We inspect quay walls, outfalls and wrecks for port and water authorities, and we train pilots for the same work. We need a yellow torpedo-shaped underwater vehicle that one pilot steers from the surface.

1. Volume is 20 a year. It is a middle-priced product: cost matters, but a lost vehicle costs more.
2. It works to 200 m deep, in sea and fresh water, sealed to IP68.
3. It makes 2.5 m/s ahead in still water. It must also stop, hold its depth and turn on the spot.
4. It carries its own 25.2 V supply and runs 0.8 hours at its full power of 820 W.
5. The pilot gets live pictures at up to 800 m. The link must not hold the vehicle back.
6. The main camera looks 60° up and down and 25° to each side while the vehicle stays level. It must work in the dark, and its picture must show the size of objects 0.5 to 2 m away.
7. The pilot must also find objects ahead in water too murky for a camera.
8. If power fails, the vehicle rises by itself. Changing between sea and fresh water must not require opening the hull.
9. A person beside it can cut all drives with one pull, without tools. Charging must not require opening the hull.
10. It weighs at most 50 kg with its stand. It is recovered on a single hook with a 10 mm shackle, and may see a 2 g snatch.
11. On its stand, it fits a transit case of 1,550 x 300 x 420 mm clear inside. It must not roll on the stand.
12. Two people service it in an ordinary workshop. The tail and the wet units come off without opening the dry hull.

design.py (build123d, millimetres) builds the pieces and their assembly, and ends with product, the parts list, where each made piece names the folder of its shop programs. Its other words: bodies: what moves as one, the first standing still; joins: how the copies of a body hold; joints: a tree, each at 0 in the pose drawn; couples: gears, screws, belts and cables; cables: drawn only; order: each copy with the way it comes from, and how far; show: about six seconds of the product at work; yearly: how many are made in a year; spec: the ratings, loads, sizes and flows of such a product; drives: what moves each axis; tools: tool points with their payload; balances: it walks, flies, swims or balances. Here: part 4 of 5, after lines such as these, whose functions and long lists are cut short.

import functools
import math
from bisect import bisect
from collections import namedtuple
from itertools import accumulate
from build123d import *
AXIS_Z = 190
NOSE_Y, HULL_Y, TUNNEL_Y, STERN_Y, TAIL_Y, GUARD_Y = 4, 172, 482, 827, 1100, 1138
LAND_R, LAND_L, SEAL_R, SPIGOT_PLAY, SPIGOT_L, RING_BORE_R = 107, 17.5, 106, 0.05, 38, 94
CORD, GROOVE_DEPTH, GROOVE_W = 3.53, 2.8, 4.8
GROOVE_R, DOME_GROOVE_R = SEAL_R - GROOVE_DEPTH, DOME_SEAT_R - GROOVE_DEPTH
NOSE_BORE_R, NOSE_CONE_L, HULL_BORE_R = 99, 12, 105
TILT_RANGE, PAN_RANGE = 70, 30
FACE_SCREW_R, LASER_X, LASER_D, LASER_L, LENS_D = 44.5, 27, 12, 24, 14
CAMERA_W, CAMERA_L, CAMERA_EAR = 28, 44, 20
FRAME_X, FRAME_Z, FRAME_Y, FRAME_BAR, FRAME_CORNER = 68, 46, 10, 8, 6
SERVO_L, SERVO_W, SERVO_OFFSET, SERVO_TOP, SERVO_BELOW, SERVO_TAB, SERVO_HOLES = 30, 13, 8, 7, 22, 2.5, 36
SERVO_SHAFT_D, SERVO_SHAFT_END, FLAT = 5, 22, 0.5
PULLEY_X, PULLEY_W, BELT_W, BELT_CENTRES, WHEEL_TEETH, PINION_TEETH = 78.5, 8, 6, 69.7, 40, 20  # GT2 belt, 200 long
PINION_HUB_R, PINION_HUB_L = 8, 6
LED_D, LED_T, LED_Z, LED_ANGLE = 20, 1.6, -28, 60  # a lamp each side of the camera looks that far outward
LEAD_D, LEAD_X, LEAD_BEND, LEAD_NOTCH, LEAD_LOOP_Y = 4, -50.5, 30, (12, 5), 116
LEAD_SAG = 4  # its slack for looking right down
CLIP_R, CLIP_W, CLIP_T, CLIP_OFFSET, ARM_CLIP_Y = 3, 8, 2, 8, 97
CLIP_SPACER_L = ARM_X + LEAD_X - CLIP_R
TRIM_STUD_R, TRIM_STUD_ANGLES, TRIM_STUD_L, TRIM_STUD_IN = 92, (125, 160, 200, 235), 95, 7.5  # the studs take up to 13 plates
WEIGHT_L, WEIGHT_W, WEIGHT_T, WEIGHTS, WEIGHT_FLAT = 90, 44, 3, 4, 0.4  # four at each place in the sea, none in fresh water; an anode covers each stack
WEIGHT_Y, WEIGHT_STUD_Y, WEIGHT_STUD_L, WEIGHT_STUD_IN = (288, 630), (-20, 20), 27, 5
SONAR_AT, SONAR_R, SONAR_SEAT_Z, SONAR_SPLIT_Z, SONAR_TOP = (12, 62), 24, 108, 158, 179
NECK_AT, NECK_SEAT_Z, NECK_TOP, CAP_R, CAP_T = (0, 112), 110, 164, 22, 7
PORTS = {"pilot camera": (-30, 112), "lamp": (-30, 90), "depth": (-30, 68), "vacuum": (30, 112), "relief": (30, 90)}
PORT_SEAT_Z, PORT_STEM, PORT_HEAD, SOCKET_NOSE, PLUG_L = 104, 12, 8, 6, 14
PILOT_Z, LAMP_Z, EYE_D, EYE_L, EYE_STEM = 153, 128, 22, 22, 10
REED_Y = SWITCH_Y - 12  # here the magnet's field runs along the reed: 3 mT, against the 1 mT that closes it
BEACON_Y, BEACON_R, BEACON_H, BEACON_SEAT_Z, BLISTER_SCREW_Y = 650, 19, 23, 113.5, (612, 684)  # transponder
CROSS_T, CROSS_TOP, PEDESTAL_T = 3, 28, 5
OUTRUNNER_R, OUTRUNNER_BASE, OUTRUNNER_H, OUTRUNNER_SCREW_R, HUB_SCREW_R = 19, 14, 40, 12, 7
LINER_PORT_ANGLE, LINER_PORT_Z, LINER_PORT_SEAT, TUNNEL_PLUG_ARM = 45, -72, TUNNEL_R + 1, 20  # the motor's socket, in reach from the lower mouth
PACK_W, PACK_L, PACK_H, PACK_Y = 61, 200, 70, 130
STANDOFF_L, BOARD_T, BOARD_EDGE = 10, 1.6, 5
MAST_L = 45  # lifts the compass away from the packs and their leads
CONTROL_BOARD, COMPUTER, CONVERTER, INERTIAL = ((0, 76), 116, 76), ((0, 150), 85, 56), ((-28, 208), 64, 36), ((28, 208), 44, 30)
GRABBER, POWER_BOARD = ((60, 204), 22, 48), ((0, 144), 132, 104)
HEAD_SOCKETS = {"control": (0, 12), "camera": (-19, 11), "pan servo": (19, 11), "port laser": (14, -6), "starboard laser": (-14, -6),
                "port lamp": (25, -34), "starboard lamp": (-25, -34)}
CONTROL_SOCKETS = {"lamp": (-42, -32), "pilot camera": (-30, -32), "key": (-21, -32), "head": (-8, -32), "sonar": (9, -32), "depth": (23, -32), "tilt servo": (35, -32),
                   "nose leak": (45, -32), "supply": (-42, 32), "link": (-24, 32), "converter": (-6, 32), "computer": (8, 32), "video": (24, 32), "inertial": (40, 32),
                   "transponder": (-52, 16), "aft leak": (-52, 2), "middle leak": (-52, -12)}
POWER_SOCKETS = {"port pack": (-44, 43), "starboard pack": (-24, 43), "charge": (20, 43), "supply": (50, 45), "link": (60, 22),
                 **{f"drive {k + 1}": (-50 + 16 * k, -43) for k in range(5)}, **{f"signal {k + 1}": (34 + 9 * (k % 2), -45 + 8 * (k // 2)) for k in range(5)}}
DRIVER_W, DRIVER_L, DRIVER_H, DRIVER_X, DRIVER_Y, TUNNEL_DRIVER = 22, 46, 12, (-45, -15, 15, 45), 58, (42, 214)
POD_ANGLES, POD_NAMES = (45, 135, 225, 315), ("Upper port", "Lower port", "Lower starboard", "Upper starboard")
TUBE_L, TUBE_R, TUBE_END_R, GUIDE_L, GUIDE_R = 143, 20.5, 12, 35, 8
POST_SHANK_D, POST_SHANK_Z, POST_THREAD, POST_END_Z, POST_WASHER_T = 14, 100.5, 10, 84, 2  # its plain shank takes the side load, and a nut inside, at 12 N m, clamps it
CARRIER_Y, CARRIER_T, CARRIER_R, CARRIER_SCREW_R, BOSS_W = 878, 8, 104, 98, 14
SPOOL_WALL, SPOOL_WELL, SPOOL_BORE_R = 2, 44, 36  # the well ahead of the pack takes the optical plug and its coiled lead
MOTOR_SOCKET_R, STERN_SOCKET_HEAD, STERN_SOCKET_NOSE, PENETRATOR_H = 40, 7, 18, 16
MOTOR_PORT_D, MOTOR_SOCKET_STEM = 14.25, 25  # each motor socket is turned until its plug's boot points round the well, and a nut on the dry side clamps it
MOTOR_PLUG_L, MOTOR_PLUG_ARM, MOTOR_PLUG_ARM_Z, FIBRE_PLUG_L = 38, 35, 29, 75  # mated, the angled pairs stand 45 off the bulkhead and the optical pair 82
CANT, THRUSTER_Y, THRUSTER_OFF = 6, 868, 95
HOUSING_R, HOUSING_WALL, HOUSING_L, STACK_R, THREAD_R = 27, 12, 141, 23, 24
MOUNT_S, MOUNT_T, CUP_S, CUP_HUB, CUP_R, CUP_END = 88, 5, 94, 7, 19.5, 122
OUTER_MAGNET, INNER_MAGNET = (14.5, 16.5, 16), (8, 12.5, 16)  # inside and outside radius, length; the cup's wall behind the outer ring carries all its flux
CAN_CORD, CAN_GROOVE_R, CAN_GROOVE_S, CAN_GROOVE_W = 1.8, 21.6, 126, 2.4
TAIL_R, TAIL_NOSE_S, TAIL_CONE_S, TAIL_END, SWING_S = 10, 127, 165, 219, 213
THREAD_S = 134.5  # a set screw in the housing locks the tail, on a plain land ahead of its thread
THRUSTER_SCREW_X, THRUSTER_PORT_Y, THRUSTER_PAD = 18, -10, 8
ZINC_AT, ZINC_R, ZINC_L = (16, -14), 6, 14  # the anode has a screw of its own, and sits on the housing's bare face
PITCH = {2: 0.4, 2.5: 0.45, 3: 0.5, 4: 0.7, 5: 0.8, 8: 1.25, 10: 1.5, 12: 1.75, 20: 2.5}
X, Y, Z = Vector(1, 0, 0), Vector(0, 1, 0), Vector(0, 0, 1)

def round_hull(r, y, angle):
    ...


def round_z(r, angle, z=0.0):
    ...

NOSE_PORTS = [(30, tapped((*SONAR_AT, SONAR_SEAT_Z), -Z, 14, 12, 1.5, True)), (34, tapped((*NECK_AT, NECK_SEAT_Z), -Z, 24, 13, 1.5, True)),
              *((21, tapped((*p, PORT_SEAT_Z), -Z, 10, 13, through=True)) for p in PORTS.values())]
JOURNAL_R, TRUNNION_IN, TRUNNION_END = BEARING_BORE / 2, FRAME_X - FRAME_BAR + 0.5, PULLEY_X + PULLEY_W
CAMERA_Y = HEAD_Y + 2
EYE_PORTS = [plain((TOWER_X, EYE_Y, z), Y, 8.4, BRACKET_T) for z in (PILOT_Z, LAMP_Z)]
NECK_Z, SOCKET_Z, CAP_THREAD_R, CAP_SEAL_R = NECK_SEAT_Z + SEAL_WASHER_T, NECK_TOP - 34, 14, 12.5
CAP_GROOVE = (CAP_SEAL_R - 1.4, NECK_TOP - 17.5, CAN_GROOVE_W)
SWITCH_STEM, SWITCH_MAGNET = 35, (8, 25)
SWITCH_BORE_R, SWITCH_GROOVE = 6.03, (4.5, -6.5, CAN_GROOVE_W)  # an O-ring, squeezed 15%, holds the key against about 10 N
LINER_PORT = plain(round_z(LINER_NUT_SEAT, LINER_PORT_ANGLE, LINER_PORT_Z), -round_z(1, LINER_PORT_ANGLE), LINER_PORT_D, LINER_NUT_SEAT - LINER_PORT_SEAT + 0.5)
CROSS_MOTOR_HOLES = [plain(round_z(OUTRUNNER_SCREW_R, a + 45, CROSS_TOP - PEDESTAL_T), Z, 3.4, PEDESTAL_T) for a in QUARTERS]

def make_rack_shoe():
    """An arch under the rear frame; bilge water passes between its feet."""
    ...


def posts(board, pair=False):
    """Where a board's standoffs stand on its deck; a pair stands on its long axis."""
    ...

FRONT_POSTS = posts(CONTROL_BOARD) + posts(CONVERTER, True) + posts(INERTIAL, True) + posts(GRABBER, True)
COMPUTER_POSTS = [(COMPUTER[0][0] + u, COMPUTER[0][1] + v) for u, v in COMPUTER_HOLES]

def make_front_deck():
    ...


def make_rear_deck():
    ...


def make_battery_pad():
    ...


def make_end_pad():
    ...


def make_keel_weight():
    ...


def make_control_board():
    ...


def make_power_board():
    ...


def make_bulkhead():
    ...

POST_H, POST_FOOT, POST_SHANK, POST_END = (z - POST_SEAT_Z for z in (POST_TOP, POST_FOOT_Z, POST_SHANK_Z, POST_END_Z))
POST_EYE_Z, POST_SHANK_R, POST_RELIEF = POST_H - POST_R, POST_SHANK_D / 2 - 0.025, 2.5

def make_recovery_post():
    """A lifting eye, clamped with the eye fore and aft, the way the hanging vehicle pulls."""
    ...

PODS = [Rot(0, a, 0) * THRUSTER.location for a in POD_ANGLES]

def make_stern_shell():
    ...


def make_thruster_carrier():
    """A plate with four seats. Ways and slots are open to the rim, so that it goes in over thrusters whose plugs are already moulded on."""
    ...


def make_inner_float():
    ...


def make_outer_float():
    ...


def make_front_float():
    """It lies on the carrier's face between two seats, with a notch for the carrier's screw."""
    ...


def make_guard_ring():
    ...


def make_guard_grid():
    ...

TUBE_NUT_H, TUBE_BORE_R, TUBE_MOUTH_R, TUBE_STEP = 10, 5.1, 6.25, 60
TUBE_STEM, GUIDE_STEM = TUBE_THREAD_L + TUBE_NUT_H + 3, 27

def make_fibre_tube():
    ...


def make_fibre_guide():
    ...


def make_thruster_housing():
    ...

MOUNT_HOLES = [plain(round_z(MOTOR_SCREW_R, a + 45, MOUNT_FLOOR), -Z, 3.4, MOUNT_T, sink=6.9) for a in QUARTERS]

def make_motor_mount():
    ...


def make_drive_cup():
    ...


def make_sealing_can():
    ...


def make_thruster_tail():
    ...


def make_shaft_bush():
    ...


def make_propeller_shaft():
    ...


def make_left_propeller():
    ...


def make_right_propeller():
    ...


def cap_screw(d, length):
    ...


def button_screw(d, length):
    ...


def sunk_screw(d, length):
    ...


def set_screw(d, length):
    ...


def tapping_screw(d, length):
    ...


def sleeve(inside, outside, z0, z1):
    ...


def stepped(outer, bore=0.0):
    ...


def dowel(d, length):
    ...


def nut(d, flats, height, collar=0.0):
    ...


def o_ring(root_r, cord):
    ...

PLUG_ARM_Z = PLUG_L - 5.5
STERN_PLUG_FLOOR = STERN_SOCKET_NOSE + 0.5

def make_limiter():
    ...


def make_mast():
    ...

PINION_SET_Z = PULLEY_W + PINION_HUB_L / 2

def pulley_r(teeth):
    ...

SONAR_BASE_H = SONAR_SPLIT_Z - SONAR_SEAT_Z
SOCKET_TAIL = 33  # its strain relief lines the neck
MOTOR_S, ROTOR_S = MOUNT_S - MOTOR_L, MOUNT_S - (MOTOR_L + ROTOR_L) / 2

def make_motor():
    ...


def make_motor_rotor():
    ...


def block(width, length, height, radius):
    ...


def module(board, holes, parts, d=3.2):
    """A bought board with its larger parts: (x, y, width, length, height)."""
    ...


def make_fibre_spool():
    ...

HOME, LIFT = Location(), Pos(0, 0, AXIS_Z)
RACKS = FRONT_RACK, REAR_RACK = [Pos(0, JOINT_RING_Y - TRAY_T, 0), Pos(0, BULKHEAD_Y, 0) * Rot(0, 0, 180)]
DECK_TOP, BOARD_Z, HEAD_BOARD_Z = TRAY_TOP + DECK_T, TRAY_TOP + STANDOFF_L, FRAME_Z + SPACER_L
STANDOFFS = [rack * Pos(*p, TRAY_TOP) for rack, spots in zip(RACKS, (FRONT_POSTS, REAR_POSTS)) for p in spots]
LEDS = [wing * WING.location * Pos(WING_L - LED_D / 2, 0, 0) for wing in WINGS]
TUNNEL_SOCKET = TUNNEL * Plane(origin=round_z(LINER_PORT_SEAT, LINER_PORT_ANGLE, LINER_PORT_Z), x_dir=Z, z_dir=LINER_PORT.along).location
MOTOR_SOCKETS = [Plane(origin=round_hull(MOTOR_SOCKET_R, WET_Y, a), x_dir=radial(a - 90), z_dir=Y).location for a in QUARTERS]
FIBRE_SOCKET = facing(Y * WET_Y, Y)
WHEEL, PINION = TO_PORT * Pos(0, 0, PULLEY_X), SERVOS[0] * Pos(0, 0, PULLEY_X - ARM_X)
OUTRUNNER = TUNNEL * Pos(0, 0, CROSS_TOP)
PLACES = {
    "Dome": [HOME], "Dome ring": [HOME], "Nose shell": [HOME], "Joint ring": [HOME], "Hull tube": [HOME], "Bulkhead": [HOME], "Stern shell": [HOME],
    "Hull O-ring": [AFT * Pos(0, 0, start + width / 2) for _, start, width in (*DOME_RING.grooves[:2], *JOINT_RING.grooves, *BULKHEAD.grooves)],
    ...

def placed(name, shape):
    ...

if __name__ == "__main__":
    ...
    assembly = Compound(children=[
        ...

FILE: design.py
        *placed("Rack shoe", make_rack_shoe()),  # Rack shoe
        *placed("Shoe screw", tapping_screw(3.5, 13)),  # Shoe screw
        *placed("Rack screw", button_screw(4, 10)),  # Rack screw
        *placed("Clinch nut", stepped([(2.7, -0.9), (2.7, 0), (3.95, 0), (3.95, 2)], 2)),  # Clinch nut
        *placed("Keel weight", make_keel_weight()),  # Keel weight
        *placed("Keel screw", button_screw(5, 10)),  # Keel screw
        *placed("Battery pad", make_battery_pad()),  # Battery pad
        *placed("End pad", make_end_pad()),  # End pad
        *placed("Battery", block(PACK_W, PACK_L, PACK_H, 9)),  # Battery
        *placed("Front deck", make_front_deck()),  # Front deck
        *placed("Rear deck", make_rear_deck()),  # Rear deck
        *placed("Deck screw", button_screw(4, 8)),  # Deck screw
        *placed("Standoff", sleeve(1.5, 2.1, 0, STANDOFF_L)),  # Standoff
        *placed("Board screw", button_screw(3, 6)),  # Board screw
        *placed("Computer standoff", sleeve(1.25, 2.1, 0, STANDOFF_L)),  # Computer standoff
        *placed("Computer screw", button_screw(2.5, 6)),  # Computer screw
        *placed("Mast", make_mast()),  # Mast
        *placed("Control board", make_control_board()),  # Control board
        *placed("Power board", make_power_board()),  # Power board
        *placed("Computer", module(COMPUTER, COMPUTER_POSTS, [(-8, 0, 36, 36, 10), (33, 0, 21, 50, 14)], 2.75)),  # Computer
        *placed("Fibre converter", module(CONVERTER, posts(CONVERTER, True), [(-10, 6, 14, 24, 10), (12, -7, 16, 22, 14)])),  # Fibre converter
        *placed("Inertial unit", module(INERTIAL, posts(INERTIAL, True), [(0, 0, 24, 24, 9)])),  # Inertial unit
        *placed("Video grabber", module(GRABBER, posts(GRABBER, True), [(0, -8, 14, 12, 7), (0, 8, 14, 6, 6)])),  # Video grabber
        *placed("Motor driver", block(DRIVER_W, DRIVER_L, DRIVER_H, 1.5)),  # Motor driver
        *placed("Bulkhead", make_bulkhead()),  # Bulkhead
        *placed("Lip screw", sunk_screw(4, 12)),  # Lip screw
        *placed("Inner float", make_inner_float()),  # Inner float
        *placed("Outer float", make_outer_float()),  # Outer float
        *placed("Front float", make_front_float()),  # Front float
        *placed("Stern shell", make_stern_shell()),  # Stern shell
        *placed("Stern screw", sunk_screw(4, 16)),  # Stern screw
        *placed("Recovery post", make_recovery_post()),  # Recovery post
        *placed("Post washer", sleeve(5.25, 10, 0, POST_WASHER_T)),  # Post washer
        *placed("Post nut", nut(POST_THREAD, 16, 8.4, 3)),  # Post nut
        *placed("Thruster carrier", make_thruster_carrier()),  # Thruster carrier
        *placed("Carrier screw", tapping_screw(4.2, 19)),  # Carrier screw
        *placed("Fibre spool", make_fibre_spool()),  # Fibre spool
        *placed("Spool insert", sleeve(2, 2.5, -8, 0)),  # Spool insert
        *placed("Spool screw", button_screw(4, 10)),  # Spool screw
        *placed("Fibre tube", make_fibre_tube()),  # Fibre tube
        *placed("Tube nut", nut(20, 30, TUBE_NUT_H)),  # Tube nut
        *placed("Fibre guide", make_fibre_guide()),  # Fibre guide
        *placed("Guard ring", make_guard_ring()),  # Guard ring
        *placed("Guard grid", make_guard_grid()),  # Guard grid
        *placed("Guard screw", tapping_screw(2.9, 13)),  # Guard screw
        *placed("Thruster housing", make_thruster_housing()),  # Thruster housing
        *placed("Limiter", make_limiter()),  # Limiter
        *placed("Thruster screw", cap_screw(4, 16)),  # Thruster screw
        *placed("Thruster anode", sleeve(2.15, ZINC_R, 0, ZINC_L)),  # Thruster anode
        *placed("Anode screw", cap_screw(4, 20)),  # Anode screw
        *placed("Motor", make_motor()),  # Motor
        *placed("Motor rotor", make_motor_rotor()),  # Motor rotor
        *placed("Motor mount", make_motor_mount()),  # Motor mount
        *placed("Motor screw", sunk_screw(3, 10)),  # Motor screw
        *placed("Drive cup", make_drive_cup()),  # Drive cup
        *placed("Cup set screw", set_screw(4, 12)),  # Cup set screw
        *placed("Outer magnet", sleeve(*OUTER_MAGNET[:2], 0, OUTER_MAGNET[2])),  # Outer magnet
        *placed("Sealing can", make_sealing_can()),  # Sealing can
        *placed("Can O-ring", o_ring(CAN_GROOVE_R, CAN_CORD)),  # Can O-ring
        *placed("Inner magnet", sleeve(*INNER_MAGNET[:2], 0, INNER_MAGNET[2])),  # Inner magnet
        *placed("Propeller shaft", make_propeller_shaft()),  # Propeller shaft
        *placed("Thruster tail", make_thruster_tail()),  # Thruster tail
        *placed("Tail set screw", set_screw(3, 4)),  # Tail set screw
        *placed("Shaft bush", make_shaft_bush()),  # Shaft bush
        *placed("Thrust washer", sleeve(4.2, 8, 0, 1.6)),  # Thrust washer
        *placed("Drive pin", dowel(3, 14)),  # Drive pin
        *placed("Upper port propeller", make_left_propeller()),  # Upper port propeller
        *placed("Lower port propeller", make_right_propeller()),  # Lower port propeller
        *placed("Lower starboard propeller", make_left_propeller()),  # Lower starboard propeller
        *placed("Upper starboard propeller", make_right_propeller()),  # Upper starboard propeller
        *placed("Propeller nut", nut(5, 8, 4.7, 1.5)),  # Propeller nut
    ])


# ---------------------------------------------------------------- The product

def names(piece, *numbers):
    """Copies of a piece: those numbered, or all."""
    return [f"{piece}-{n}" for n in numbers or range(1, len(PLACES[piece]) + 1)]


def share(piece, k, parts):
    """The numbers of the copies that belong to the k-th of several like units."""
    each = len(PLACES[piece]) // parts
    return range(k * each + 1, (k + 1) * each + 1)


def xyz(vector):
    return [round(v, 4) for v in vector]


def spot(place, *at):
    return xyz((LIFT * place * Pos(*at)).position)


def way_of(place, way=Z):
    return xyz((place * Pos(way)).position - place.position)


def put(copies, way=None, travel=30, **more):
    step = {"put": [copies] if isinstance(copies, str) else copies, **more}
    return [step if way is None else {**step, "from": xyz(way), "travel": travel}]


def fit(piece, *numbers, travel=30, way=Z):
    """Steps that bring copies in along their own axes; those that come the same way share a step."""
    steps = {}
    for name in names(piece, *numbers):
        steps.setdefault(tuple(way_of(PLACES[piece][int(name.rpartition("-")[2]) - 1], way)), []).append(name)
    return [step for along, copies in steps.items() for step in put(copies, along, travel)]


def group(name, steps):
    return [{"group": name, "steps": steps}]


def thread(male, d, pitch, start, end):
    return {"male": male, "d": d, "pitch": pitch, "from": xyz(start), "to": xyz(end)}


def on_axis(male, d, pitch, z0, z1):
    return thread(male, d, pitch, Z * z0, Z * z1)


def threads_of(*holes):
    return [thread(False, h.tap, h.pitch, h.at, h.at + h.along * h.thread) for h in holes]


def made(name, material, finish, **more):
    return {name: {"folder": name.lower().replace(" ", "_"), "material": material, "finish": finish, **more}}


def bought(name, what, finish=None, material=None, grams=None, **more):
    facts = {"bought": what, "finish": finish, "material": material, "grams": grams, **more}
    return {name: {key: value for key, value in facts.items() if value is not None}}


def a4(name, what):
    return bought(name, what, "stainless steel", STAINLESS)


ALUMINIUM, SHEET, STAINLESS, ACETAL = "aluminium 6061-T6", "aluminium 5052-H32", "stainless steel 316", "acetal (POM)"
YELLOW, BLACK, ANODISED, BLACK_PLASTIC = "#f7cf0c paint", "#121214 paint", "#141416 anodised aluminium", "#18181a plastic"
RED_PLASTIC, YELLOW_PLASTIC = "#c8241a plastic", "#f7bc10 plastic"
M10_STEM = [on_axis(True, 10, 1.5, 0, -PORT_STEM)]
SMALL_SOCKET, SMALL_PLUG = [*M10_STEM, on_axis(True, 12, 1, PORT_HEAD, PORT_HEAD + SOCKET_NOSE)], [on_axis(False, 12, 1, 0, SOCKET_NOSE + 0.5)]
STERN_NOSE = (STERN_SOCKET_HEAD, STERN_SOCKET_HEAD + STERN_SOCKET_NOSE)
SERVO = "geared servo 12 V, 280:1, 0.4 N m, 0.8 N m peak, magnetic absolute sensor"
SONAR = "scanning sonar 700 kHz, 12 V 4 W, RS-485, with stepper motor and stem O-ring"
MOTOR = "brushless motor 42 x 70, 24 V 170 W, 4000 rpm, with Hall sensors"
OUTRUNNER_MOTOR = "flooded brushless outrunner motor 38 x 40, 24 V 110 W, 4000 rpm, potted stator"

PIECES = {
    **made("Dome", "acrylic", "clear"),
    **made("Dome ring", ALUMINIUM, BLACK),
    **made("Trim plate", "mild steel S235", "blackened steel"),
    **made("Inner float", "foam", "#d9d2b0 plastic"),
    **made("Outer float", "foam", "#d9d2b0 plastic"),
    **made("Nose shell", ALUMINIUM, BLACK, threads=threads_of(NOSE_PORTS[1][1])),
    **made("Joint ring", ALUMINIUM, ANODISED),
    **made("Index key", STAINLESS, "stainless steel"),
    **made("Hull tube", ALUMINIUM, YELLOW, inside=ANODISED),
    **made("Tunnel liner", ALUMINIUM, BLACK),
    **made("Bulkhead", ALUMINIUM, ANODISED),
    **made("Yoke arm", ALUMINIUM, ANODISED),
    **made("Tilt frame", ALUMINIUM, ANODISED),
    **made("Trunnion", "stainless steel 303", "stainless steel"),
    **made("Camera barrel", ALUMINIUM, ANODISED),
    **made("Face plate", ALUMINIUM, ANODISED),
    **made("Lamp bracket", SHEET, ANODISED),
    **made("Head board", "FR4", "green"),
    **made("Control board", "FR4", "green"),
    **made("Power board", "FR4", "green"),
    **made("Hood", "PA12", BLACK),
    **made("Blister", "PA12", BLACK),
    **made("Eye bracket", "PA12", BLACK_PLASTIC),
    **made("Service neck", ALUMINIUM, ANODISED, threads=[on_axis(True, 24, 1.5, NECK_Z - 13, NECK_Z - 3), on_axis(False, 28, 1, NECK_TOP, NECK_TOP - 9)]),
    **made("Service cap", ACETAL, "white plastic", threads=[on_axis(True, 28, 1, NECK_TOP - 8, NECK_TOP - 2)]),
    **made("Magnet key", STAINLESS, "stainless steel"),
    **made("Recovery post", STAINLESS, "stainless steel", threads=[on_axis(True, POST_THREAD, PITCH[POST_THREAD], POST_END, POST_SHANK - POST_RELIEF)]),
    **made("Grille", "PA12", BLACK_PLASTIC),
    **made("Motor cross", "PA12", BLACK_PLASTIC),
    **made("Tunnel propeller", "PA12", "#e8891c plastic"),
    **made("Tray", SHEET, "aluminium"),
    **made("Rear frame", SHEET, "aluminium"),
    **made("Rack rail", "PA12", BLACK_PLASTIC),
    **made("Rack shoe", "PA12", BLACK_PLASTIC),
    **made("Front deck", SHEET, "aluminium"),
    **made("Rear deck", SHEET, "aluminium"),
    **made("Battery pad", "rubber EPDM", "black rubber"),
    **made("End pad", "rubber EPDM", "black rubber"),
    **made("Keel weight", "mild steel S235", "zinc steel"),
    **made("Stern shell", "PA12", YELLOW),
    **made("Thruster carrier", "PA12", BLACK_PLASTIC),
    **made("Guard ring", STAINLESS, YELLOW),
    **made("Guard grid", STAINLESS, YELLOW),
    **made("Fibre tube", ACETAL, "#f7cf0c plastic", threads=[on_axis(False, 12, 1.75, TUBE_L, TUBE_L - GUIDE_STEM - 3)]),
    **made("Fibre guide", ACETAL, "#2c2c2e plastic", threads=[on_axis(True, 12, 1.75, -GUIDE_STEM, -3)]),
    **made("Thruster housing", ALUMINIUM, ANODISED, threads=[on_axis(False, 2 * THREAD_R, 1, HOUSING_L, THREAD_S)]),
    **made("Motor mount", ALUMINIUM, "aluminium"),
    **made("Drive cup", "free-cutting steel 11SMnPb30", "nickel"),
    **made("Sealing can", "titanium grade 5", "titanium"),  # its high resistivity keeps the eddy currents between the magnets small
    **made("Thruster tail", ALUMINIUM, ANODISED, threads=[on_axis(True, 2 * THREAD_R, 1, THREAD_S, HOUSING_L - 1.7)]),
    **made("Shaft bush", "phenolic laminate", "#6b4426 plastic"),
    **made("Propeller shaft", STAINLESS, "stainless steel"),
    **made("Upper port propeller", "PA12", RED_PLASTIC, folder="left_propeller"),
    **made("Lower port propeller", "PA12", RED_PLASTIC, folder="right_propeller"),
    **made("Lower starboard propeller", "PA12", YELLOW_PLASTIC, folder="left_propeller"),
    **made("Upper starboard propeller", "PA12", YELLOW_PLASTIC, folder="right_propeller"),
    **made("Cradle", "PA12", BLACK_PLASTIC),
    **made("Stern cradle", "PA12", BLACK_PLASTIC),
    **made("Front float", "foam", "#d9d2b0 plastic"),
    **made("Skid", "PA12", BLACK_PLASTIC),
    **made("Pan pin", "stainless steel 303", "stainless steel"),
    # The O-rings and gland seals that come with sensors and penetrators are not drawn
    **bought("Hull O-ring", f"ORING {2 * GROOVE_R:g}x{CORD}", material="rubber NBR"),  # AS568-266, 202.79 inside, named as stretched on its groove
    **bought("Dome O-ring", f"ORING {2 * DOME_GROOVE_R:g}x{CORD}", material="rubber NBR"),  # AS568-265, 196.44 inside, named as stretched
    **bought("Key O-ring", f"ORING {2 * SWITCH_GROOVE[0]:g}x{CAN_CORD}", material="rubber NBR"),
    **bought("Locking cord", "nylon locking cord 3 x 636", BLACK_PLASTIC, "PA6", 5),
    **bought("Weld filler", "aluminium TIG filler 5356, as laid and dressed", YELLOW, SHEET, 27),
    **bought("Can O-ring", f"ORING {2 * CAN_GROOVE_R:g}x{CAN_CORD}", material="rubber NBR"),  # 42.5 x 1.8, named as stretched
    **bought("Cap O-ring", f"ORING {2 * CAP_GROOVE[0]:g}x{CAN_CORD}", material="rubber NBR"),  # AS568-020, 21.95 inside, named as stretched
    **bought("Neck seal", "bonded seal washer M24, stainless with NBR lip", "stainless steel", STAINLESS, 5),
    **bought("Joint screw", "ISO10642 M5x12", "blackened steel", STAINLESS),
    **bought("Key screw", "ISO10642 M3x10", "blackened steel", STAINLESS),
    **bought("Face screw", "ISO7380 M3x14", "blackened steel", STAINLESS),
    **a4("Stern screw", "ISO10642 M4x16"), **a4("Lip screw", "ISO10642 M4x12"), **a4("Arm screw", "ISO4762 M4x16"), **a4("Servo screw", "ISO4762 M2.5x8"),
    **a4("Set screw", "ISO4026 M3x6"), **a4("Pinion set screw", "ISO4026 M3x4"), **a4("Camera screw", "ISO4762 M3x8"), **a4("Head board screw", "ISO4762 M3x14"),
    **a4("Cover screw", "ISO4762 M3x8"), **a4("Top grille screw", "ISO4762 M3x10"), **a4("Bottom grille screw", "ISO4762 M3x12"),
    **a4("Tunnel motor screw", "ISO4762 M3x10"), **a4("Hub screw", "ISO4762 M3x20"), **a4("Rack screw", "ISO7380 M4x10"), **a4("Deck screw", "ISO7380 M4x8"),
    **a4("Keel screw", "ISO7380 M5x10"), **a4("Board screw", "ISO7380 M3x6"), **a4("Computer screw", "ISO7380 M2.5x6"), **a4("Carrier screw", "TAPPING 4.2x19"),
    **a4("Spool screw", "ISO7380 M4x10"), **a4("Guard screw", "TAPPING 2.9x13"), **a4("Thruster screw", "ISO4762 M4x16"), **a4("Motor screw", "ISO10642 M3x10"),
    **a4("Trim stud", f"ROD M5x{TRIM_STUD_L}"), **a4("Trim nut", "ISO7040 M5"), **a4("Weight stud", f"ROD M4x{WEIGHT_STUD_L}"), **a4("Weight nut", "ISO10511 M4"),
    **a4("Rail screw", "ISO4762 M3x12"), **a4("Shoe screw", "TAPPING 3.5x13"), **a4("Lamp screw", "ISO7380 M3x6"), **a4("Eye nut", "ISO4035 M8x1"),
    **a4("Ring screw", "ISO10642 M5x14"), **a4("Spool insert", "INSERT M4x8"), **a4("Skid screw", "ISO7380 M4x12"), **a4("Anode screw", "ISO4762 M4x20"),
    **a4("Clip screw", "ISO4762 M3x6"), **a4("Arm clip screw", "ISO4762 M3x25"), **a4("Post washer", "ISO7089 M10"), **a4("Post nut", "ISO7040 M10"),
    **a4("Cup set screw", "ISO4026 M4x12"), **a4("Propeller nut", "ISO7040 M5"), **a4("Thrust washer", "ISO7089 M8"),
    **a4("Tail set screw", "ISO4026 M3x4"), **a4("Motor socket nut", "ISO4035 M14x1.5"), **a4("Tunnel socket nut", "ISO4035 M10"),
    **a4("Tube nut", "ISO4035 M20x1.5"), **a4("Stop pin", "ISO2338 3x14"), **a4("Drive pin", "ISO2338 3x14"),
    **bought("Clinch nut", "CLINCH M4"), **bought("Standoff", f"STANDOFF M3x{STANDOFF_L}"), **bought("Key magnet", "MAGNET 8x25"),
    **bought("Computer standoff", f"STANDOFF M2.5x{STANDOFF_L}"),
    **bought("Mast", f"hexagon spacer M3 x {MAST_L}, male and female, brass", "brass", "brass C360", 10, threads=[on_axis(True, 3, 0.5, 0, -6), on_axis(False, 3, 0.5, MAST_L, MAST_L - 7)]),
    **bought("Bearing inner ring", "BEARING 686"), **bought("Bearing outer ring", "BEARING 686"),
    **bought("Board spacer", "spacer 3.2 x 6 x 6, aluminium", "aluminium", ALUMINIUM, 0.3),
    **bought("Clip spacer", f"spacer 3.2 x 6 x {CLIP_SPACER_L:g}, aluminium", "aluminium", ALUMINIUM, 0.9),
    **bought("Lead clip", "nylon P-clip for 4 cable, 8 wide, for M3", BLACK_PLASTIC, "PA6", 0.3),
    **bought("Limiter", "flanged compression limiter for M4, 7 x 8, flange 12 x 2, stainless", "stainless steel", STAINLESS, 3),
    **bought("Servo", SERVO, ANODISED, ALUMINIUM, 28), **bought("Servo output", SERVO, "steel", "steel C45", 4),
    **bought("Tilt wheel", "GT2 timing pulley 40 teeth, bore 6", "aluminium", ALUMINIUM, 10, threads=[thread(False, 3, 0.5, (0, pulley_r(WHEEL_TEETH), 4), (0, JOURNAL_R, 4))]),
    **bought("Tilt pinion", "GT2 timing pulley 20 teeth, bore 5, with hub", "aluminium", ALUMINIUM, 5,
             threads=[thread(False, 3, 0.5, (0, PINION_HUB_R, PINION_SET_Z), (0, SERVO_SHAFT_D / 2, PINION_SET_Z))]),
    **bought("Tilt belt", "GT2 timing belt 200 x 6", "black rubber", "rubber CR", 2),
    **bought("Camera", "colour camera module 28 x 28 with lens, 12 V 2 W", BLACK_PLASTIC, ALUMINIUM, 60),
    **bought("Laser", "laser pointer module 12 x 24, 650 nm 1 mW, boresighted to 1 mrad, 5 V 0.15 W", "brass", "brass C360", 14),
    **bought("Dome lamp", "white LED module 20, on aluminium, 12 V 2 W", "white plastic", ALUMINIUM, 2),
    **bought("Sonar", SONAR, ANODISED, ALUMINIUM, 220, threads=[on_axis(True, 14, 1.5, 0, -11)]), **bought("Sonar head", SONAR, "#3a3836 plastic", "TPU", 60),
    **bought("Pilot camera", "underwater camera 22 x 22, 300 m, 12 V 1 W", ANODISED, ALUMINIUM, 25, threads=[on_axis(True, 8, 1, 0, -EYE_STEM)]),
    **bought("Lamp", "underwater LED lamp 22 x 22, 300 m, 12 V 6 W", "#55565a plastic", ALUMINIUM, 25, threads=[on_axis(True, 8, 1, 0, -EYE_STEM)]),
    **bought("Key insert", "plain bush 12 x 15 x 15", "phosphor bronze", "phosphor bronze", 8),
    **bought("Charge socket", "sealed charging socket M16, 4 poles, 60 V 12 A, with O-ring and strain relief", "nickel", "brass C360", 18, threads=[on_axis(True, 16, 1, 0, -9)]),
    **bought("Depth sensor", "pressure sensor M10, 30 bar, I2C, 5 V, with O-ring", "#b01818 anodised aluminium", ALUMINIUM, 10, threads=M10_STEM),
    **bought("Vacuum plug", "vacuum test port M10 with plug and O-rings", "stainless steel", STAINLESS, 25, threads=M10_STEM),
    **bought("Relief valve", "pressure relief valve M10, opens outward at 0.35 bar, 300 m, with O-ring", ANODISED, ALUMINIUM, 12, threads=M10_STEM),
    **bought("Penetrator", "compression penetrator M10 for 5.5 cable, with gland seal and O-ring", ANODISED, ALUMINIUM, 10, threads=M10_STEM),
    **bought("Wet socket", "wet-mate bulkhead socket M10, 3 poles, 12 A, with O-ring and tails", ANODISED, ALUMINIUM, 14, threads=SMALL_SOCKET),
    **bought("Wet plug", "wet-mate plug, 3 poles, with locking sleeve", BLACK_PLASTIC, "TPU", 6, threads=SMALL_PLUG),
    **bought("Tunnel plug", "angled wet-mate plug, 3 poles, 12 A, with locking sleeve", BLACK_PLASTIC, "TPU", 7, threads=SMALL_PLUG),
    **bought("Motor socket", "wet-mate bulkhead socket M14, 3 poles of 20 A and 5 for signals, with O-ring and tails", ANODISED, ALUMINIUM, 28,
             threads=[on_axis(True, 14, 1.5, 0, -MOTOR_SOCKET_STEM), on_axis(True, 16, 1, *STERN_NOSE)]),
    **bought("Motor plug", "angled wet-mate plug, 3 poles of 20 A and 5 for signals, with locking sleeve, moulded on its lead", BLACK_PLASTIC, "TPU", 24,
             threads=[on_axis(False, 16, 1, 0, STERN_PLUG_FLOOR)]),
    **bought("Fibre socket", "underwater optical bulkhead socket M12, with O-ring and tail", ANODISED, ALUMINIUM, 22,
             threads=[on_axis(True, 12, 1.5, 0, -PORT_STEM), on_axis(True, 14, 1, *STERN_NOSE)]),
    **bought("Fibre plug", "underwater optical plug with locking sleeve and boot", BLACK_PLASTIC, "TPU", 28, threads=[on_axis(False, 14, 1, 0, STERN_PLUG_FLOOR)]),
    **bought("Reed switch", "reed switch, potted, closes at 1 mT, 100 V 0.5 A", BLACK_PLASTIC, "ABS", 3),
    **bought("Leak probe", "leak sensor probe, 5 V", "blue plastic", "ABS", 2),
    **bought("Transponder", "acoustic transponder 30 kHz, 12 V 2 W, with reserve pinger and O-ring", BLACK_PLASTIC, "TPU", 70, threads=[on_axis(True, 14, 1.5, 0, -9)]),
    **bought("Tunnel motor", OUTRUNNER_MOTOR, BLACK_PLASTIC, ALUMINIUM, 110, threads=[thread(False, 3, 0.5, (h.at.X, h.at.Y, 0), (h.at.X, h.at.Y, 7)) for h in CROSS_MOTOR_HOLES]),
    **bought("Tunnel rotor", OUTRUNNER_MOTOR, BLACK_PLASTIC, STAINLESS, 75,
             threads=[thread(False, 3, 0.5, (0, i * HUB_SCREW_R, OUTRUNNER_H), (0, i * HUB_SCREW_R, OUTRUNNER_H - 7)) for i in (1, -1)]),
    **bought("Motor", MOTOR, "steel", "steel C45", 400, threads=[thread(False, 3, 0.5, (h.at.X, h.at.Y, MOUNT_S), (h.at.X, h.at.Y, MOUNT_S - 7)) for h in MOUNT_HOLES]),
    **bought("Motor rotor", MOTOR, "steel", "steel C45", 105),
    **bought("Outer magnet", "NdFeB ring magnet 33 x 29 x 16, N35H, 8 poles, nickel-plated", "nickel", "neodymium", 23),
    **bought("Inner magnet", "NdFeB ring magnet 25 x 16 x 16, N35H, 8 poles, epoxy-sealed", BLACK_PLASTIC, "neodymium", 35),
    **bought("Battery", "Li-ion battery pack 7S4P, 25.2 V 14 Ah, with protection, 40 A fuse and thermistor", "blue plastic", "PVC", 1600),
    **bought("Motor driver", "brushless motor driver 24 V (60 V at most) 20 A, reversible, Hall or sensorless, with set limits of current and braking voltage", "aluminium", ALUMINIUM, 30),
    **bought("Computer", "single-board computer 85 x 56 with USB, Ethernet, serial port, video encoder and heat sink, 5 V 6 W", "green", "FR4", 75),
    **bought("Video grabber", "USB video capture module with two composite inputs, 5 V 1 W", "green", "FR4", 10),
    **bought("Fibre converter", "Ethernet to fibre converter module, 5 V 1.5 W", "green", "FR4", 30),
    **bought("Inertial unit", "inertial sensor module with compass, 5 V 0.3 W", "red plastic", "FR4", 15),
    **bought("Fibre spool", "optical fibre pack, 2000 m of 0.25 mm G.657.B3 fibre, inner pay-out, with a well for its coiled lead, and threading leader", "#d8d2b8 plastic", "PC", 255),
    **bought("Trim weight", "coated lead trim weight 90 x 44 x 3", BLACK_PLASTIC, grams=118),
    **bought("Anode", "zinc plate anode 90 x 44 x 3", "zinc", "zinc", 75),
    **bought("Thruster anode", "zinc anode 12 x 14, cast on a steel sleeve for M4", "zinc", "zinc", 10),
}

THRUSTERS = [f"{name.lower()} thruster" for name in POD_NAMES]
PROPELLERS = [f"{name} propeller-1" for name in POD_NAMES]
ROTOR_PIECES = ("Motor rotor", "Drive cup", "Cup set screw", "Outer magnet", "Inner magnet", "Propeller shaft", "Thrust washer", "Drive pin", "Propeller nut")

BODIES = {
    "hull": ["Hull tube-1"],
    "tilt frame": ["Tilt frame-1", "Tilt wheel-1", "Servo-2", "Head board-1", "Bearing outer ring-3", *names("Trunnion"), *names("Set screw", 1, 2, 3), *names("Stop pin"),
                   *names("Bearing inner ring", 1, 2), *names("Servo screw", 3, 4), *names("Board spacer"), *names("Head board screw"),
                   *names("Lamp bracket"), *names("Dome lamp"), *names("Lamp screw"), "Lead clip-1", "Clip screw-1"],
    "camera head": ["Camera barrel-1", "Face plate-1", "Camera-1", "Pan pin-1", "Bearing inner ring-3", "Servo output-2", "Set screw-4",
                    *names("Face screw"), *names("Camera screw"), *names("Laser")],
    "tilt pinion": ["Servo output-1", "Tilt pinion-1", "Pinion set screw-1"],
    "sonar head": ["Sonar head-1"],
    "magnet key": ["Magnet key-1", "Key magnet-1", "Key O-ring-1"],
    "vertical thruster": ["Tunnel rotor-1", "Tunnel propeller-1", *names("Hub screw")],
    **{name: [PROPELLERS[k], *(f"{piece}-{k + 1}" for piece in ROTOR_PIECES)] for k, name in enumerate(THRUSTERS)},
}


def pairs(many, others, how):
    """Joins each of many to the one of others whose share it is."""
    return [[copy, others[k * len(others) // len(many)], how] for k, copy in enumerate(many)]

JOINS = [
    ["Tunnel liner-1", "Hull tube-1", "weld"], *pairs(names("Weld filler"), ["Hull tube-1"], "weld"),  # TIG, through the whole wall: at 200 m 50 MPa mean and 70 at the worst spot, against 110 as welded
    ["Guard grid-1", "Guard ring-1", "weld"],  # TIG
    ["Key insert-1", "Hood-1", "glue"], *pairs(names("Limiter"), ["Thruster carrier-1"], "glue"),  # epoxy
    *pairs(names("Dome lamp"), names("Lamp bracket"), "glue"),  # heat-conducting epoxy
    *pairs(names("Spool insert"), ["Thruster carrier-1"], "press"), *pairs(names("Computer standoff"), ["Front deck-1"], "press"),
    ["Key magnet-1", "Magnet key-1", "glue"], ["Reed switch-1", "Joint ring-1", "glue"], ["Leak probe-1", "Joint ring-1", "glue"],
    *pairs(names("Leak probe", 2, 3), ["Hull tube-1"], "glue"), *pairs(names("Laser"), ["Face plate-1"], "glue"),
    *pairs(names("Battery pad"), ["Tray-1", "Tray-1", "Front deck-1"], "glue"), *pairs(names("End pad"), ["Tray-1"], "glue"),
    ["Outer float-1", "Thruster carrier-1", "glue"], ["Inner float-1", "Outer float-1", "glue"], *pairs(names("Front float"), ["Thruster carrier-1"], "glue"),
    *pairs(names("Motor driver"), ["Rear deck-1"], "glue"),  # heat-conducting tape, which peels
    *pairs(names("Outer magnet"), names("Drive cup"), "glue"), *pairs(names("Inner magnet"), names("Propeller shaft"), "glue"),
    *pairs(names("Inner magnet"), names("Outer magnet"), "magnet"),  # across a gap of 2, in which the can stands
    *pairs(names("Shaft bush"), names("Thruster tail"), "press"), *pairs(names("Drive pin"), names("Propeller shaft"), "press"),
    *pairs(names("Bearing outer ring"), [*names("Yoke arm"), "Tilt frame-1"], "press"),
    *pairs(names("Bearing inner ring"), [*names("Trunnion"), "Pan pin-1"], "glue"),  # medium retaining compound, so that no press force passes through the balls
    ["Pan pin-1", "Camera barrel-1", "press"], *pairs(names("Stop pin"), ["Tilt frame-1"], "press"), *pairs(names("Clinch nut"), ["Tray-1", "Rear frame-1"], "press"),
    *([post, "Front deck-1" if k < len(FRONT_POSTS) else "Rear deck-1", "press"] for k, post in enumerate(names("Standoff"))),
    *(["Hull tube-1", copy, "rests"] for copy in [*names("Cradle"), "Stern cradle-1"]),
]


def hinge(name, on, moves, place, axis=Z, **more):
    return {"name": name, "type": "hinge", "on": on, "moves": moves, "at": spot(place), "axis": way_of(place, axis), **more}


JOINTS = [
    hinge("camera tilt", "hull", "tilt frame", HOME, X, range=[-TILT_RANGE, TILT_RANGE]),
    hinge("camera pan", "tilt frame", "camera head", HOME, range=[-PAN_RANGE, PAN_RANGE]),
    hinge("tilt pinion", "hull", "tilt pinion", PINION),
    hinge("sonar scan", "hull", "sonar head", PLACES["Sonar"][0] * Pos(0, 0, SONAR_BASE_H)),
    hinge("vertical thruster", "hull", "vertical thruster", OUTRUNNER * Pos(0, 0, OUTRUNNER_BASE)),
    *(hinge(name, "hull", name, pod * Pos(0, 0, TAIL_END)) for name, pod in zip(THRUSTERS, PODS)),
    {"name": "magnet key", "type": "slide", "on": "hull", "moves": "magnet key", "at": spot(PLACES["Key insert"][0]), "axis": xyz(Z), "range": [0, SWITCH_STEM + 1],
     "comes_out": True, "holds_by": ["Key O-ring-1", "Key insert-1"]},
]

DRIVES = [
    {"joint": "camera tilt", "by": ["Servo-1", "Servo output-1"], "rated": 0.75, "peak": 1.5, "speed": 60},
    {"joint": "camera pan", "by": ["Servo-2", "Servo output-2"], "rated": 0.4, "peak": 0.8, "speed": 120},
    {"joint": "sonar scan", "by": ["Sonar-1", "Sonar head-1"], "rated": 0.02, "peak": 0.03, "speed": 90},
    {"joint": "vertical thruster", "by": ["Tunnel motor-1", "Tunnel rotor-1"], "rated": 0.25, "peak": 0.4, "speed": 24000},
    *({"joint": name, "by": [f"Motor-{k}", f"Motor rotor-{k}"], "rated": 0.4, "peak": 0.6, "speed": 24000} for k, name in enumerate(THRUSTERS, 1)),
]


def thruster_steps(k):
    n, axis = k + 1, Vector(way_of(PODS[k]))
    return [
        *group(f"motor {n}", [
            *put(f"Motor mount-{n}"), *put([f"Motor-{n}", f"Motor rotor-{n}"], -axis), *fit("Motor screw", *share("Motor screw", k, 4), travel=45),
            *fit("Drive cup", n, travel=35), *fit("Cup set screw", n), *fit("Outer magnet", n)]),
        *group(f"can {n}", [*put(f"Sealing can-{n}"), *put(f"Can O-ring-{n}", axis, 10)]),
        *group(f"tail {n}", [
            *put(f"Thruster tail-{n}"), *fit("Shaft bush", *share("Shaft bush", k, 4), travel=15), *put(f"Propeller shaft-{n}", -axis, 140), *put(f"Inner magnet-{n}", -axis, 20)]),
        *group(f"thruster {n}", [
            *put(f"Thruster housing-{n}"), *fit("Penetrator", n, travel=15), *put(f"@motor {n}", axis, 130), *put(f"@can {n}", axis, 45), *put(f"@tail {n}", axis, 45),
            *fit("Tail set screw", n, travel=8)]),
    ]


def swing_in(k):
    """A thruster slides in parallel to the hull, then swings out into its pod."""
    return put(f"@thruster {k + 1}", -Y, 310, turn={"at": spot(PODS[k], 0, 0, SWING_S), "axis": way_of(PODS[k], X), "angle": -CANT})


def deck_steps(name, standoffs, boards, more=()):
    return [*put(name), *fit("Standoff", *standoffs, way=-Z, travel=12), *more, *(step for board in boards for step in fit(board)), *fit("Board screw", *standoffs)]


def bearing(n):
    return [f"Bearing outer ring-{n}", f"Bearing inner ring-{n}"]


ORDER = [
    *(step for k in range(4) for step in thruster_steps(k)),
    *group("guard", [*put("Guard ring-1"), *put("Guard grid-1", Y, 10)]),
    *group("carrier", [
        *put("Thruster carrier-1"), *fit("Spool insert", travel=10), *fit("Limiter", travel=10), *fit("Front float"), *put("Outer float-1", Y, 10), *put("Inner float-1", Y, 10)]),
    *group("stern", [
        *put("Stern shell-1"), *put("Fibre tube-1", Y, 35), *fit("Tube nut", travel=260), *(step for k in range(4) for step in swing_in(k)),
        *put("@carrier", -Y, 235), *fit("Carrier screw", travel=75),  # the motor leads are laid into their slots as the seats enter the shell
        *fit("Thruster screw", travel=50), *fit("Thruster anode", travel=50), *fit("Anode screw", travel=50),
        *put("Fibre spool-1", -Y, 150), *fit("Spool screw", travel=65), *fit("Thrust washer", travel=40), *fit("Drive pin", travel=14),
        *(step for name in POD_NAMES for step in fit(f"{name} propeller", travel=36)), *fit("Propeller nut", travel=10),
        *put("@guard", Y, 110), *fit("Guard screw"), *fit("Fibre guide", travel=15)]),
    *group("front deck", [
        *deck_steps("Front deck-1", range(1, len(FRONT_POSTS) + 1), ("Control board", "Computer", "Fibre converter", "Inertial unit", "Video grabber"),
                    [*fit("Computer standoff", way=-Z, travel=12), *fit("Mast", travel=10)]),
        *fit("Computer screw"), *fit("Battery pad", 5, 6)]),
    *group("front rack", [
        *put("Tray-1"), *fit("Clinch nut", *share("Clinch nut", 0, 2), travel=5), *fit("Keel weight", way=-Z), *fit("Keel screw", travel=90),
        *put(names("Battery pad", 1, 2, 3, 4) + names("End pad"), Z, 80), *fit("Battery", 1, travel=80), *fit("Battery", 2, travel=80),
        *put("@front deck", Z), *fit("Deck screw", *share("Deck screw", 0, 2))]),
    *group("rear deck", deck_steps("Rear deck-1", range(len(FRONT_POSTS) + 1, len(STANDOFFS) + 1), ("Power board", "Motor driver"))),
    *group("rear rack", [
        *put("Rear frame-1"), *fit("Clinch nut", *share("Clinch nut", 1, 2), travel=5), *fit("Rack shoe", way=-Z, travel=10), *fit("Shoe screw", travel=90),
        *put("@rear deck", Z), *fit("Deck screw", *share("Deck screw", 1, 2))]),
    *group("bulkhead", [
        *put("Bulkhead-1"), *put(names("Hull O-ring", 7, 8), -Y, 25), *fit("Motor socket", travel=45), *fit("Motor socket nut", travel=15), *fit("Fibre socket", travel=45),
        *put("@rear rack", -Y), *fit("Rack screw", 5, 6, 7, 8, travel=20)]),
    *group("face", [*put("Face plate-1"), *put("Camera-1", Y), *fit("Camera screw", travel=15), *fit("Laser", way=-Z)]),
    *group("drive arm", [
        *put("Yoke arm-1"), *put(bearing(1), -X, 10), *put(["Servo-1", "Servo output-1"], -X), *fit("Servo screw", 1, 2, travel=12), *fit("Tilt pinion", travel=15), *fit("Pinion set screw", travel=8)]),
    *group("idler arm", [*put("Yoke arm-2"), *put(bearing(2), X, 10), *fit("Clip spacer", travel=10), *fit("Lead clip", 2, travel=10), *fit("Arm clip screw")]),
    *group("gimbal", [
        *put("Tilt frame-1"), *fit("Trunnion", travel=12), *fit("Set screw", 1, 2, travel=12), *fit("Stop pin", travel=10), *put("Camera barrel-1", -Y, 30),
        *fit("Pan pin", travel=25), *put(bearing(3), Z, 10), *fit("Lead clip", 1, travel=10), *fit("Clip screw", travel=10),
        *put(["Servo-2", "Servo output-2"], -Z), *fit("Servo screw", 3, 4, travel=12), *fit("Set screw", 4, travel=16),
        *put("@face", -Y, 50), *fit("Face screw", travel=20), *fit("Board spacer", travel=10), *fit("Head board", travel=10), *fit("Head board screw", travel=20),
        *put("@drive arm", X, 22), *put("@idler arm", -X, 22), *fit("Tilt wheel", travel=12), *fit("Set screw", 3, travel=14),
        *put("Tilt belt-1", in_place="wound")]),  # an endless belt: it is looped round both pulleys as the wheel goes on
    *(step for n, lamp in enumerate(names("Dome lamp"), 1) for step in group(f"dome lamp {n}", [*put(f"Lamp bracket-{n}"), *fit("Dome lamp", n, travel=10)])),
    *group("dome", [
        *put("Dome ring-1"), *put(names("Hull O-ring", 1, 2), Y, 25), *put("Dome O-ring-1", -Y, 15), *fit("Index key", 2, travel=10), *fit("Key screw", 2, travel=15),
        *put("@gimbal", Y, 130), *fit("Arm screw", travel=20), *put("@dome lamp 1", -Y, 75), *put("@dome lamp 2", -Y, 75), *fit("Lamp screw", travel=75),
        *put("Dome-1", -Y, 85), *put("Locking cord-1", in_place="threaded"),
        *fit("Trim stud", travel=70), *(step for plate in names("Trim plate") for step in put(plate, Y, 90)), *fit("Trim nut", travel=20)]),
    *group("nose", [
        *put("Nose shell-1"), *fit("Eye bracket", travel=10), *fit("Cover screw", 7, 8, travel=55), *fit("Pilot camera", travel=15), *fit("Lamp", travel=15), *fit("Eye nut", travel=20),
        *fit("Wet socket", 1, 2, travel=20), *fit("Wet plug", travel=10), *fit("Depth sensor", travel=20), *fit("Vacuum plug", travel=20), *fit("Relief valve", travel=20),
        *put(["Sonar-1", "Sonar head-1"], Z, 60), *fit("Neck seal", travel=10), *fit("Service neck", travel=20), *fit("Charge socket", travel=50)]),
    *group("tunnel thruster", [*put("Motor cross-1"), *put(["Tunnel motor-1", "Tunnel rotor-1"], Z), *fit("Tunnel motor screw", travel=130)]),
    *group("joint ring", [*put("Joint ring-1"), *put(names("Hull O-ring", 5, 6), Y, 25), *put(names("Rack rail"), Y, 85), *fit("Rail screw", travel=100)]),
    *group("hood", [*put("Hood-1"), *fit("Key insert", travel=20)]),
    *group("cap", [*put("Service cap-1"), *put("Cap O-ring-1", -Z, 8)]),
    *group("key", [*put("Magnet key-1"), *put("Key magnet-1", -Z, 28), *put("Key O-ring-1", -Z, 32)]),
    *group("vehicle", [
        *put("Hull tube-1"), *put("Tunnel liner-1", Z, 235), *fit("Weld filler", travel=15),  # welded, then bored, drilled, anodised and painted before the rest goes in
        *put("Leak probe-2", path=[[0, 0, 10], [0, -260, 0]]), *put("Leak probe-3", path=[[0, 0, 10], [0, 310, 0]]),
        *put("@joint ring", -Y, 135), *fit("Ring screw", travel=20), *put(["Reed switch-1", "Leak probe-1"], -Y, 50),
        *put(names("Hull O-ring", 3, 4), -Y, 25), *fit("Index key", 1, travel=10), *fit("Key screw", 1, travel=15),
        *put("Wet socket-3", path=[xyz(LINER_PORT.along * 16), [0, 0, -60]]), *put("Tunnel socket nut-1", path=[xyz(LINER_PORT.along * -10), [0, 350, 0]]),
        *put("@tunnel thruster", -Z, 190), *put("Tunnel plug-1", path=[xyz(LINER_PORT.along * 7), [0, 0, -70]]),
        *fit("Tunnel propeller", travel=55), *fit("Hub screw", travel=60), *fit("Grille", travel=25), *fit("Top grille screw"), *fit("Bottom grille screw"),
        *fit("Transponder", travel=15), *fit("Blister", travel=35), *fit("Cover screw", 5, 6, travel=40),
        *put("@front rack", -Y, 240), *fit("Rack screw", 1, 2, 3, 4, travel=15), *put("@bulkhead", Y, 280), *fit("Lip screw", travel=15),
        *fit("Recovery post", travel=35), *fit("Post washer", travel=18), *fit("Post nut", travel=18),
        *fit("Motor plug", travel=25), *fit("Fibre plug", travel=25), *put("@stern", Y, 90), *fit("Stern screw", travel=20),  # the plugs are mated while the stern stands off
        *put("@nose", -Y, 50), *fit("Joint screw", *range(9, 17), travel=15),  # its leads are plugged in through its open front
        *put("@dome", -Y, 135), *fit("Joint screw", *range(1, 9), travel=15), *put("@cap", Z, 25),  # the hull is shut now, and is tested under vacuum
        *put("@hood", Z, 85), *fit("Cover screw", 1, 2, 3, 4, travel=45), *put("@key", Z, 40),
        *fit("Weight stud", travel=10), *fit("Skid", way=-Z), *fit("Skid screw"),
        *(step for k in range(WEIGHTS) for step in fit("Trim weight", 2 * k + 1, 2 * k + 2)), *fit("Anode"), *fit("Weight nut", travel=15)]),
    *put([*names("Cradle"), "Stern cradle-1"]),
    *put("@vehicle", Z, 60),
]


def cable(d, colour, *corners, bodies=(), wider=()):
    """A lead along these corners, bent to a little over three diameters, or wider: (corner, radius).

    bodies: (body, how many of its first points that carries); the hull has the rest.
    """
    corners = [Vector(p) for p in corners]
    ways = [(b - a).normalized() for a, b in zip(corners, corners[1:])]
    points = [(corners[0], ways[0])]
    for k, (corner, into, out) in enumerate(zip(corners[1:], ways, ways[1:]), 1):
        back = dict(wider).get(k, max(3.2 * d, 6)) * math.tan(math.radians(into.get_angle(out)) / 2)
        points += [(corner - into * back, into), (corner + out * back, out)]
    points.append((corners[-1], ways[-1]))
    carriers = [body for body, count in bodies for _ in range(count)] + ["hull"] * len(points)
    return {"d": d, "finish": f"{colour} rubber", "through": [[body, xyz(at + Z * AXIS_Z), xyz(way)] for body, (at, way) in zip(carriers, points)]}


def socket(board, spots, name, height, aside=0):
    """From a lead's last corner, at that height, down into its socket."""
    at = (PLACES[board][0] * Pos(*spots[name], BOARD_T + 4)).position + X * aside
    return [(at.X, at.Y, height), at]


head = functools.partial(socket, "Head board", HEAD_SOCKETS)
control = functools.partial(socket, "Control board", CONTROL_SOCKETS)
power = functools.partial(socket, "Power board", POWER_SOCKETS)


def driver(k, y, height):
    """From a lead's last corner down onto a driver, that far along it."""
    at = (PLACES["Motor driver"][k] * Pos(0, y, DRIVER_H)).position
    return [(at.X, at.Y, height), at]


def point(place, *at):
    return (place * Pos(*at)).position


def motor_tail(port, k, x, z):
    """From a driver, round a loop whose far side lies at x and z, to a socket in the bulkhead."""
    start, end = point(PLACES["Motor driver"][k], 0, -DRIVER_L / 2, DRIVER_H / 2), point(MOTOR_SOCKETS[port], 0, 0, -MOTOR_SOCKET_STEM)
    aft, fore = start.Y + 18, start.Y - 18
    return cable(5.5, "black", start, (start.X, aft, start.Z), (x, aft, z), (x, fore, z), (end.X, fore, end.Z), end)


def motor_lead(k):
    """From a motor, half a turn round the bulkhead's well, to its plug. This slack lets the stern stand 150 off."""
    turn_in = [round_hull(r, y, POD_ANGLES[k] + 45 * n) for n, (r, y) in enumerate(((76, 833), (70, 840), (62, 849)), 1)]
    plug = PLACES["Motor plug"][(k + 3) % 4]
    return cable(5.5, "black", *(point(PODS[k], 0, THRUSTER_PORT_Y, s) for s in (MOTOR_S, -35)), *turn_in, *(point(plug, x, 0, MOTOR_PLUG_ARM_Z) for x in (MOTOR_PLUG_ARM + 15, MOTOR_PLUG_ARM)))


def hank(side, z, lane, plug):
    """Past the tunnel, round a loop under the rear deck and up to a plug. The loop lets the rear rack be drawn out until its plugs are in reach."""
    return [(side * 58, 440, z), (side * 58, 734, z), (side * 24, 734, z), (lane, 566, z), (lane, 566, plug[0][2]), *plug]


def in_tunnel(r, z):
    return round_z(r, LINER_PORT_ANGLE, z) + Y * TUNNEL_Y


PACK_END = (FRONT_RACK * Pos(0, PACK_Y + PACK_L / 2, 0)).position
POLES, WIRES = (("red", -3.6), ("black", 3.6)), (("red", -1), ("black", 1))
STEM_Z, TAIL_Z, PLUG_Z = SONAR_SEAT_Z - 11, PORT_SEAT_Z - PORT_STEM, PORT_SEAT_Z + PORT_HEAD + PLUG_L
LEAD_Y, WELL_FLOOR = -FRAME_Y - CLIP_R, CARRIER_Y + SPOOL_WELL
TUNNEL_LEAD = point(PLACES["Tunnel plug"][0], TUNNEL_PLUG_ARM, 0, PLUG_ARM_Z)

#   25.2 V, 50 A peak  two Li-ion packs in parallel, each behind its own protection and 40 A fuse; 6 mm2 leads and XT60 plugs to the power board.
#                      Each pair is twisted, to keep its field from the compass; it is drawn side by side
#   25.2 V drives      main relays K1 (port pair) and K2 (starboard pair, tunnel), 40 A each, with a pre-charge path and a 30 V suppressor behind each;
#                      a blade fuse, an XT30 plug and a 1.5 mm2 twin lead for each driver
#   25.2 V hotel, 2 A  relay K3 and a 5 A fuse; XH lead to the control board
#   12 V 2 A, twice    converters on the control board: one for the servos and the head with its two lamps, one for sonar, lamp, pilot camera and transponder
#   5 V 2 A            converter on the control board: controller, computer with its video grabber, fibre converter, inertial unit, depth sensor, leak probes
#   29.4 V 8 A charge  socket under the service cap, dead behind two blocking diodes and a 10 A fuse on the power board; its lead parts at a plug over the
#                      front deck, drawn as one length
# Drives. Each stern motor and its Hall sensors: a driver limited to 10 A, by a 5.5 hybrid cable and a wet plug on the bulkhead. Tunnel motor: the fifth
#   driver, sensorless, limited to 7 A, by a wet plug in the liner. Braking stops at 31 V. The drivers take their pulses from the control board, by the link
#   cable and the power board. Tilt servo: control board J13. Pan servo, camera, lasers and dome lamps: head board, by the head's lead.
#   Pilot camera and lamp: wet plugs on the nose. The sonar drives its own stepper. There are no brakes or fans.
# Signals. The sonar's RS-485 pair ends at a transceiver on the control board, on the controller's second serial port; the first carries commands, readings
#   and echoes to the computer at 1 Mbaud. Both cameras' composite video goes by J5 to the grabber, and by USB to the computer; from there Ethernet and fibre.
# Each cable is drawn as one sheath with its cores left out, and ends at its plug or at the case of a bought unit
# Stop. One pull on the magnet key opens the reed switch, which drops K3 and with it both main relays; the controller drops those on a leak or a lost link.
CABLES = [
    *(cable(4.5, colour, PACK_END + (x, 0, z + u), (x, 388, z + u), *hank(1, z + u, lane + u, power(f"{side} pack", 56, u)))
      for side, x, z, lane in (("port", 30, -30, 44), ("starboard", -30, -48, 24)) for colour, u in POLES),
    cable(5, "orange", (*NECK_AT, SOCKET_Z - SOCKET_TAIL), (*NECK_AT, 76), (30, 140, 76), (58, 200, 66), (58, 385, 66), *hank(1, -14, -16, power("charge", 68))),
    cable(4, "red", *control("supply", 52)[::-1], (-64, 300, 52), (-64, 376, 52), *hank(-1, -45, -51, power("supply", 52))),
    cable(5, "grey", *control("link", 62)[::-1], (-62, 330, 62), (-62, 388, 62), *hank(-1, -25, -43, power("link", 62))),
    *(cable(5, "red", *power(f"drive {k + 1}", 46)[::-1], *driver(k, y, 46)) for k, y in enumerate((9, 13, 13, 15, -5))),
    *(cable(1.5, "white", *power(f"signal {k + 1}", 52 + 3 * k)[::-1], *driver(k, y, 52 + 3 * k)) for k, y in enumerate((-8, -8, -8, -8, 14))),
    *(motor_tail(port, *way) for port, way in enumerate(((1, 8, 75), (0, 60, -30), (2, -25, -14), (3, -60, -30)))), *(motor_lead(k) for k in range(4)),
    cable(5.5, "black", TUNNEL_LEAD, TUNNEL_LEAD + Z * 20, in_tunnel(37, 0), *(in_tunnel(r, CROSS_TOP + OUTRUNNER_BASE / 2) for r in (37, OUTRUNNER_R))),
    cable(4.5, "black", point(TUNNEL_SOCKET, 0, 0, -PORT_STEM), in_tunnel(80, LINER_PORT_Z), (12, 553, LINER_PORT_Z), (8, 553, 70), (10, 724, 72), (51, 724, 76), (13, 595, 80),
          (13, 595, DECK_TOP + 8), point(PLACES["Motor driver"][4], 0, DRIVER_L / 2, 8)),
    *(cable(1.2, colour, point(led, u, -i * LED_D / 2, LED_T / 2), (i * 77 + u, -22, 0), (i * 72 + u, -19, 22), (i * 60 + u, -19, 48), (i * 42 + u, -30, 68), *head(f"{side} lamp", 68, u),
            bodies=[("tilt frame", 12)]) for led, i, side in zip(LEDS, (1, -1), ("port", "starboard")) for colour, u in WIRES),
    cable(LEAD_D, "black", *head("control", 74)[::-1], (LEAD_X, LEAD_Y, 74), (LEAD_X, LEAD_Y, -LEAD_SAG), (LEAD_X, ARM_CLIP_Y - CLIP_W, 0),  # through both clips
          (LEAD_X, LEAD_LOOP_Y, 0), (32, LEAD_LOOP_Y, 0), (32, LEAD_LOOP_Y, 30), (-36, LEAD_LOOP_Y, 30),  # a loop for drawing the dome off
          *control("head", 46), bodies=[("tilt frame", 6)], wider=[(3, LEAD_BEND)]),
    cable(2.2, "black", (0, CAMERA_Y + CAMERA_L, 0), (0, 30, 0), (-19, 30, 72), *head("camera", 72), bodies=[("camera head", 2), ("tilt frame", 6)]),
    *(cable(1.2, colour, *(point(laser, 0, 0, s) + X * u for s in (LASER_L, LASER_L + 6)), (i * 19 + u, -36, 0), (i * 19 + u, 22, 0), (i * 11 + u, 22, 67),
            *head(f"{side} laser", 67, u), bodies=[("camera head", 7), ("tilt frame", 5)])
      for laser, i, side in zip(PLACES["Laser"], (1, -1), ("port", "starboard")) for colour, u in WIRES),
    cable(2.5, "brown", (16, SERVO_W / 2, -60), (16, 22, -60), (42, 22, -60), (42, 22, 70), *head("pan servo", 70), bodies=[("tilt frame", 10)]),
    cable(2.5, "brown", (53, BELT_CENTRES + SERVO_OFFSET + SERVO_L / 2, 0), (53, 112, 0), (53, 112, -20), (-50, 112, -20), (-50, 122, 20), (34, 122, 20),
          (34, 122, 45), *control("tilt servo", 45)),
    cable(4, "black", (*SONAR_AT, STEM_Z), (*SONAR_AT, 64), *control("sonar", 62)),
    *(cable(2.5, colour, (*PORTS[name], TAIL_Z), (*PORTS[name], z), *control(name, z)) for name, colour, z in (("depth", "blue", 56), ("pilot camera", "black", 68), ("lamp", "black", 50))),
    *(cable(3.5, "black", h.at + Y * EYE_STEM, h.at + Y * (EYE_STEM + 8), (x, 72, z), (*PORTS[name], z), (*PORTS[name], PLUG_Z))
      for h, name, x, z in zip(EYE_PORTS, ("pilot camera", "lamp"), (-22, -28), (148, 140))),
    *(cable(1.2, colour, (u, REED_Y + 9, RING_BORE_R - 6), (u, REED_Y + 9, 76 - u), *control("key", 76 - u, u)) for colour, u in WIRES),
    cable(3, "black", (0, BEACON_Y, BEACON_SEAT_Z - 9), (0, BEACON_Y, 82), (-56, 540, 76), *control("transponder", 74)),
    cable(1.5, "blue", (0, 141, 5 - RING_BORE_R), (0, 141, -76), (44, 146, -45), (44, 146, 38), *control("nose leak", 38)),
    cable(1.5, "blue", (0, 400, 5 - HULL_BORE_R), (0, 400, -90), (-72, 385, -60), (-72, 385, 36), (-72, 196, 36), *control("middle leak", 36)),
    cable(1.5, "blue", (0, 560, 5 - HULL_BORE_R), (0, 560, -90), (-76, 530, -60), (-78, 530, 41), (-78, 210, 41), *control("aft leak", 41)),
    cable(3, "red", *control("computer", 42)[::-1], (2, 260, 42), (2, 260, BOARD_Z + BOARD_T)),
    cable(3, "grey", *control("video", 49)[::-1], (60, 300, 49), *socket("Video grabber", {"video": (0, 8)}, "video", 49)),
    cable(2.5, "black", (60, 322, 28), (60, 296, 28), (43.5, 296, 28)),  # USB, from the grabber to the computer
    cable(2, "red", *control("converter", 44)[::-1], (-50, 328, 44), (-50, 328, BOARD_Z + BOARD_T)),
    cable(2, "grey", *control("inertial", 44)[::-1], (38, 310, 44), (28, 310, BOARD_Z + MAST_L + 6), (28, 328, BOARD_Z + MAST_L + 6)),
    cable(1.5, "blue", (32, 307, 30), (32, 315, 30), (-16, 315, 30), (-16, 322, 30)),  # flat Ethernet lead
    cable(3.5, "yellow", (-38, 358, 28), (-38, 400, 28), (-58, 450, 0), (-58, 754, 0), (-30, 754, 0), (-30, 597, 0), (0, 597, 0), point(FIBRE_SOCKET, 0, 0, -PORT_STEM)),  # fibre
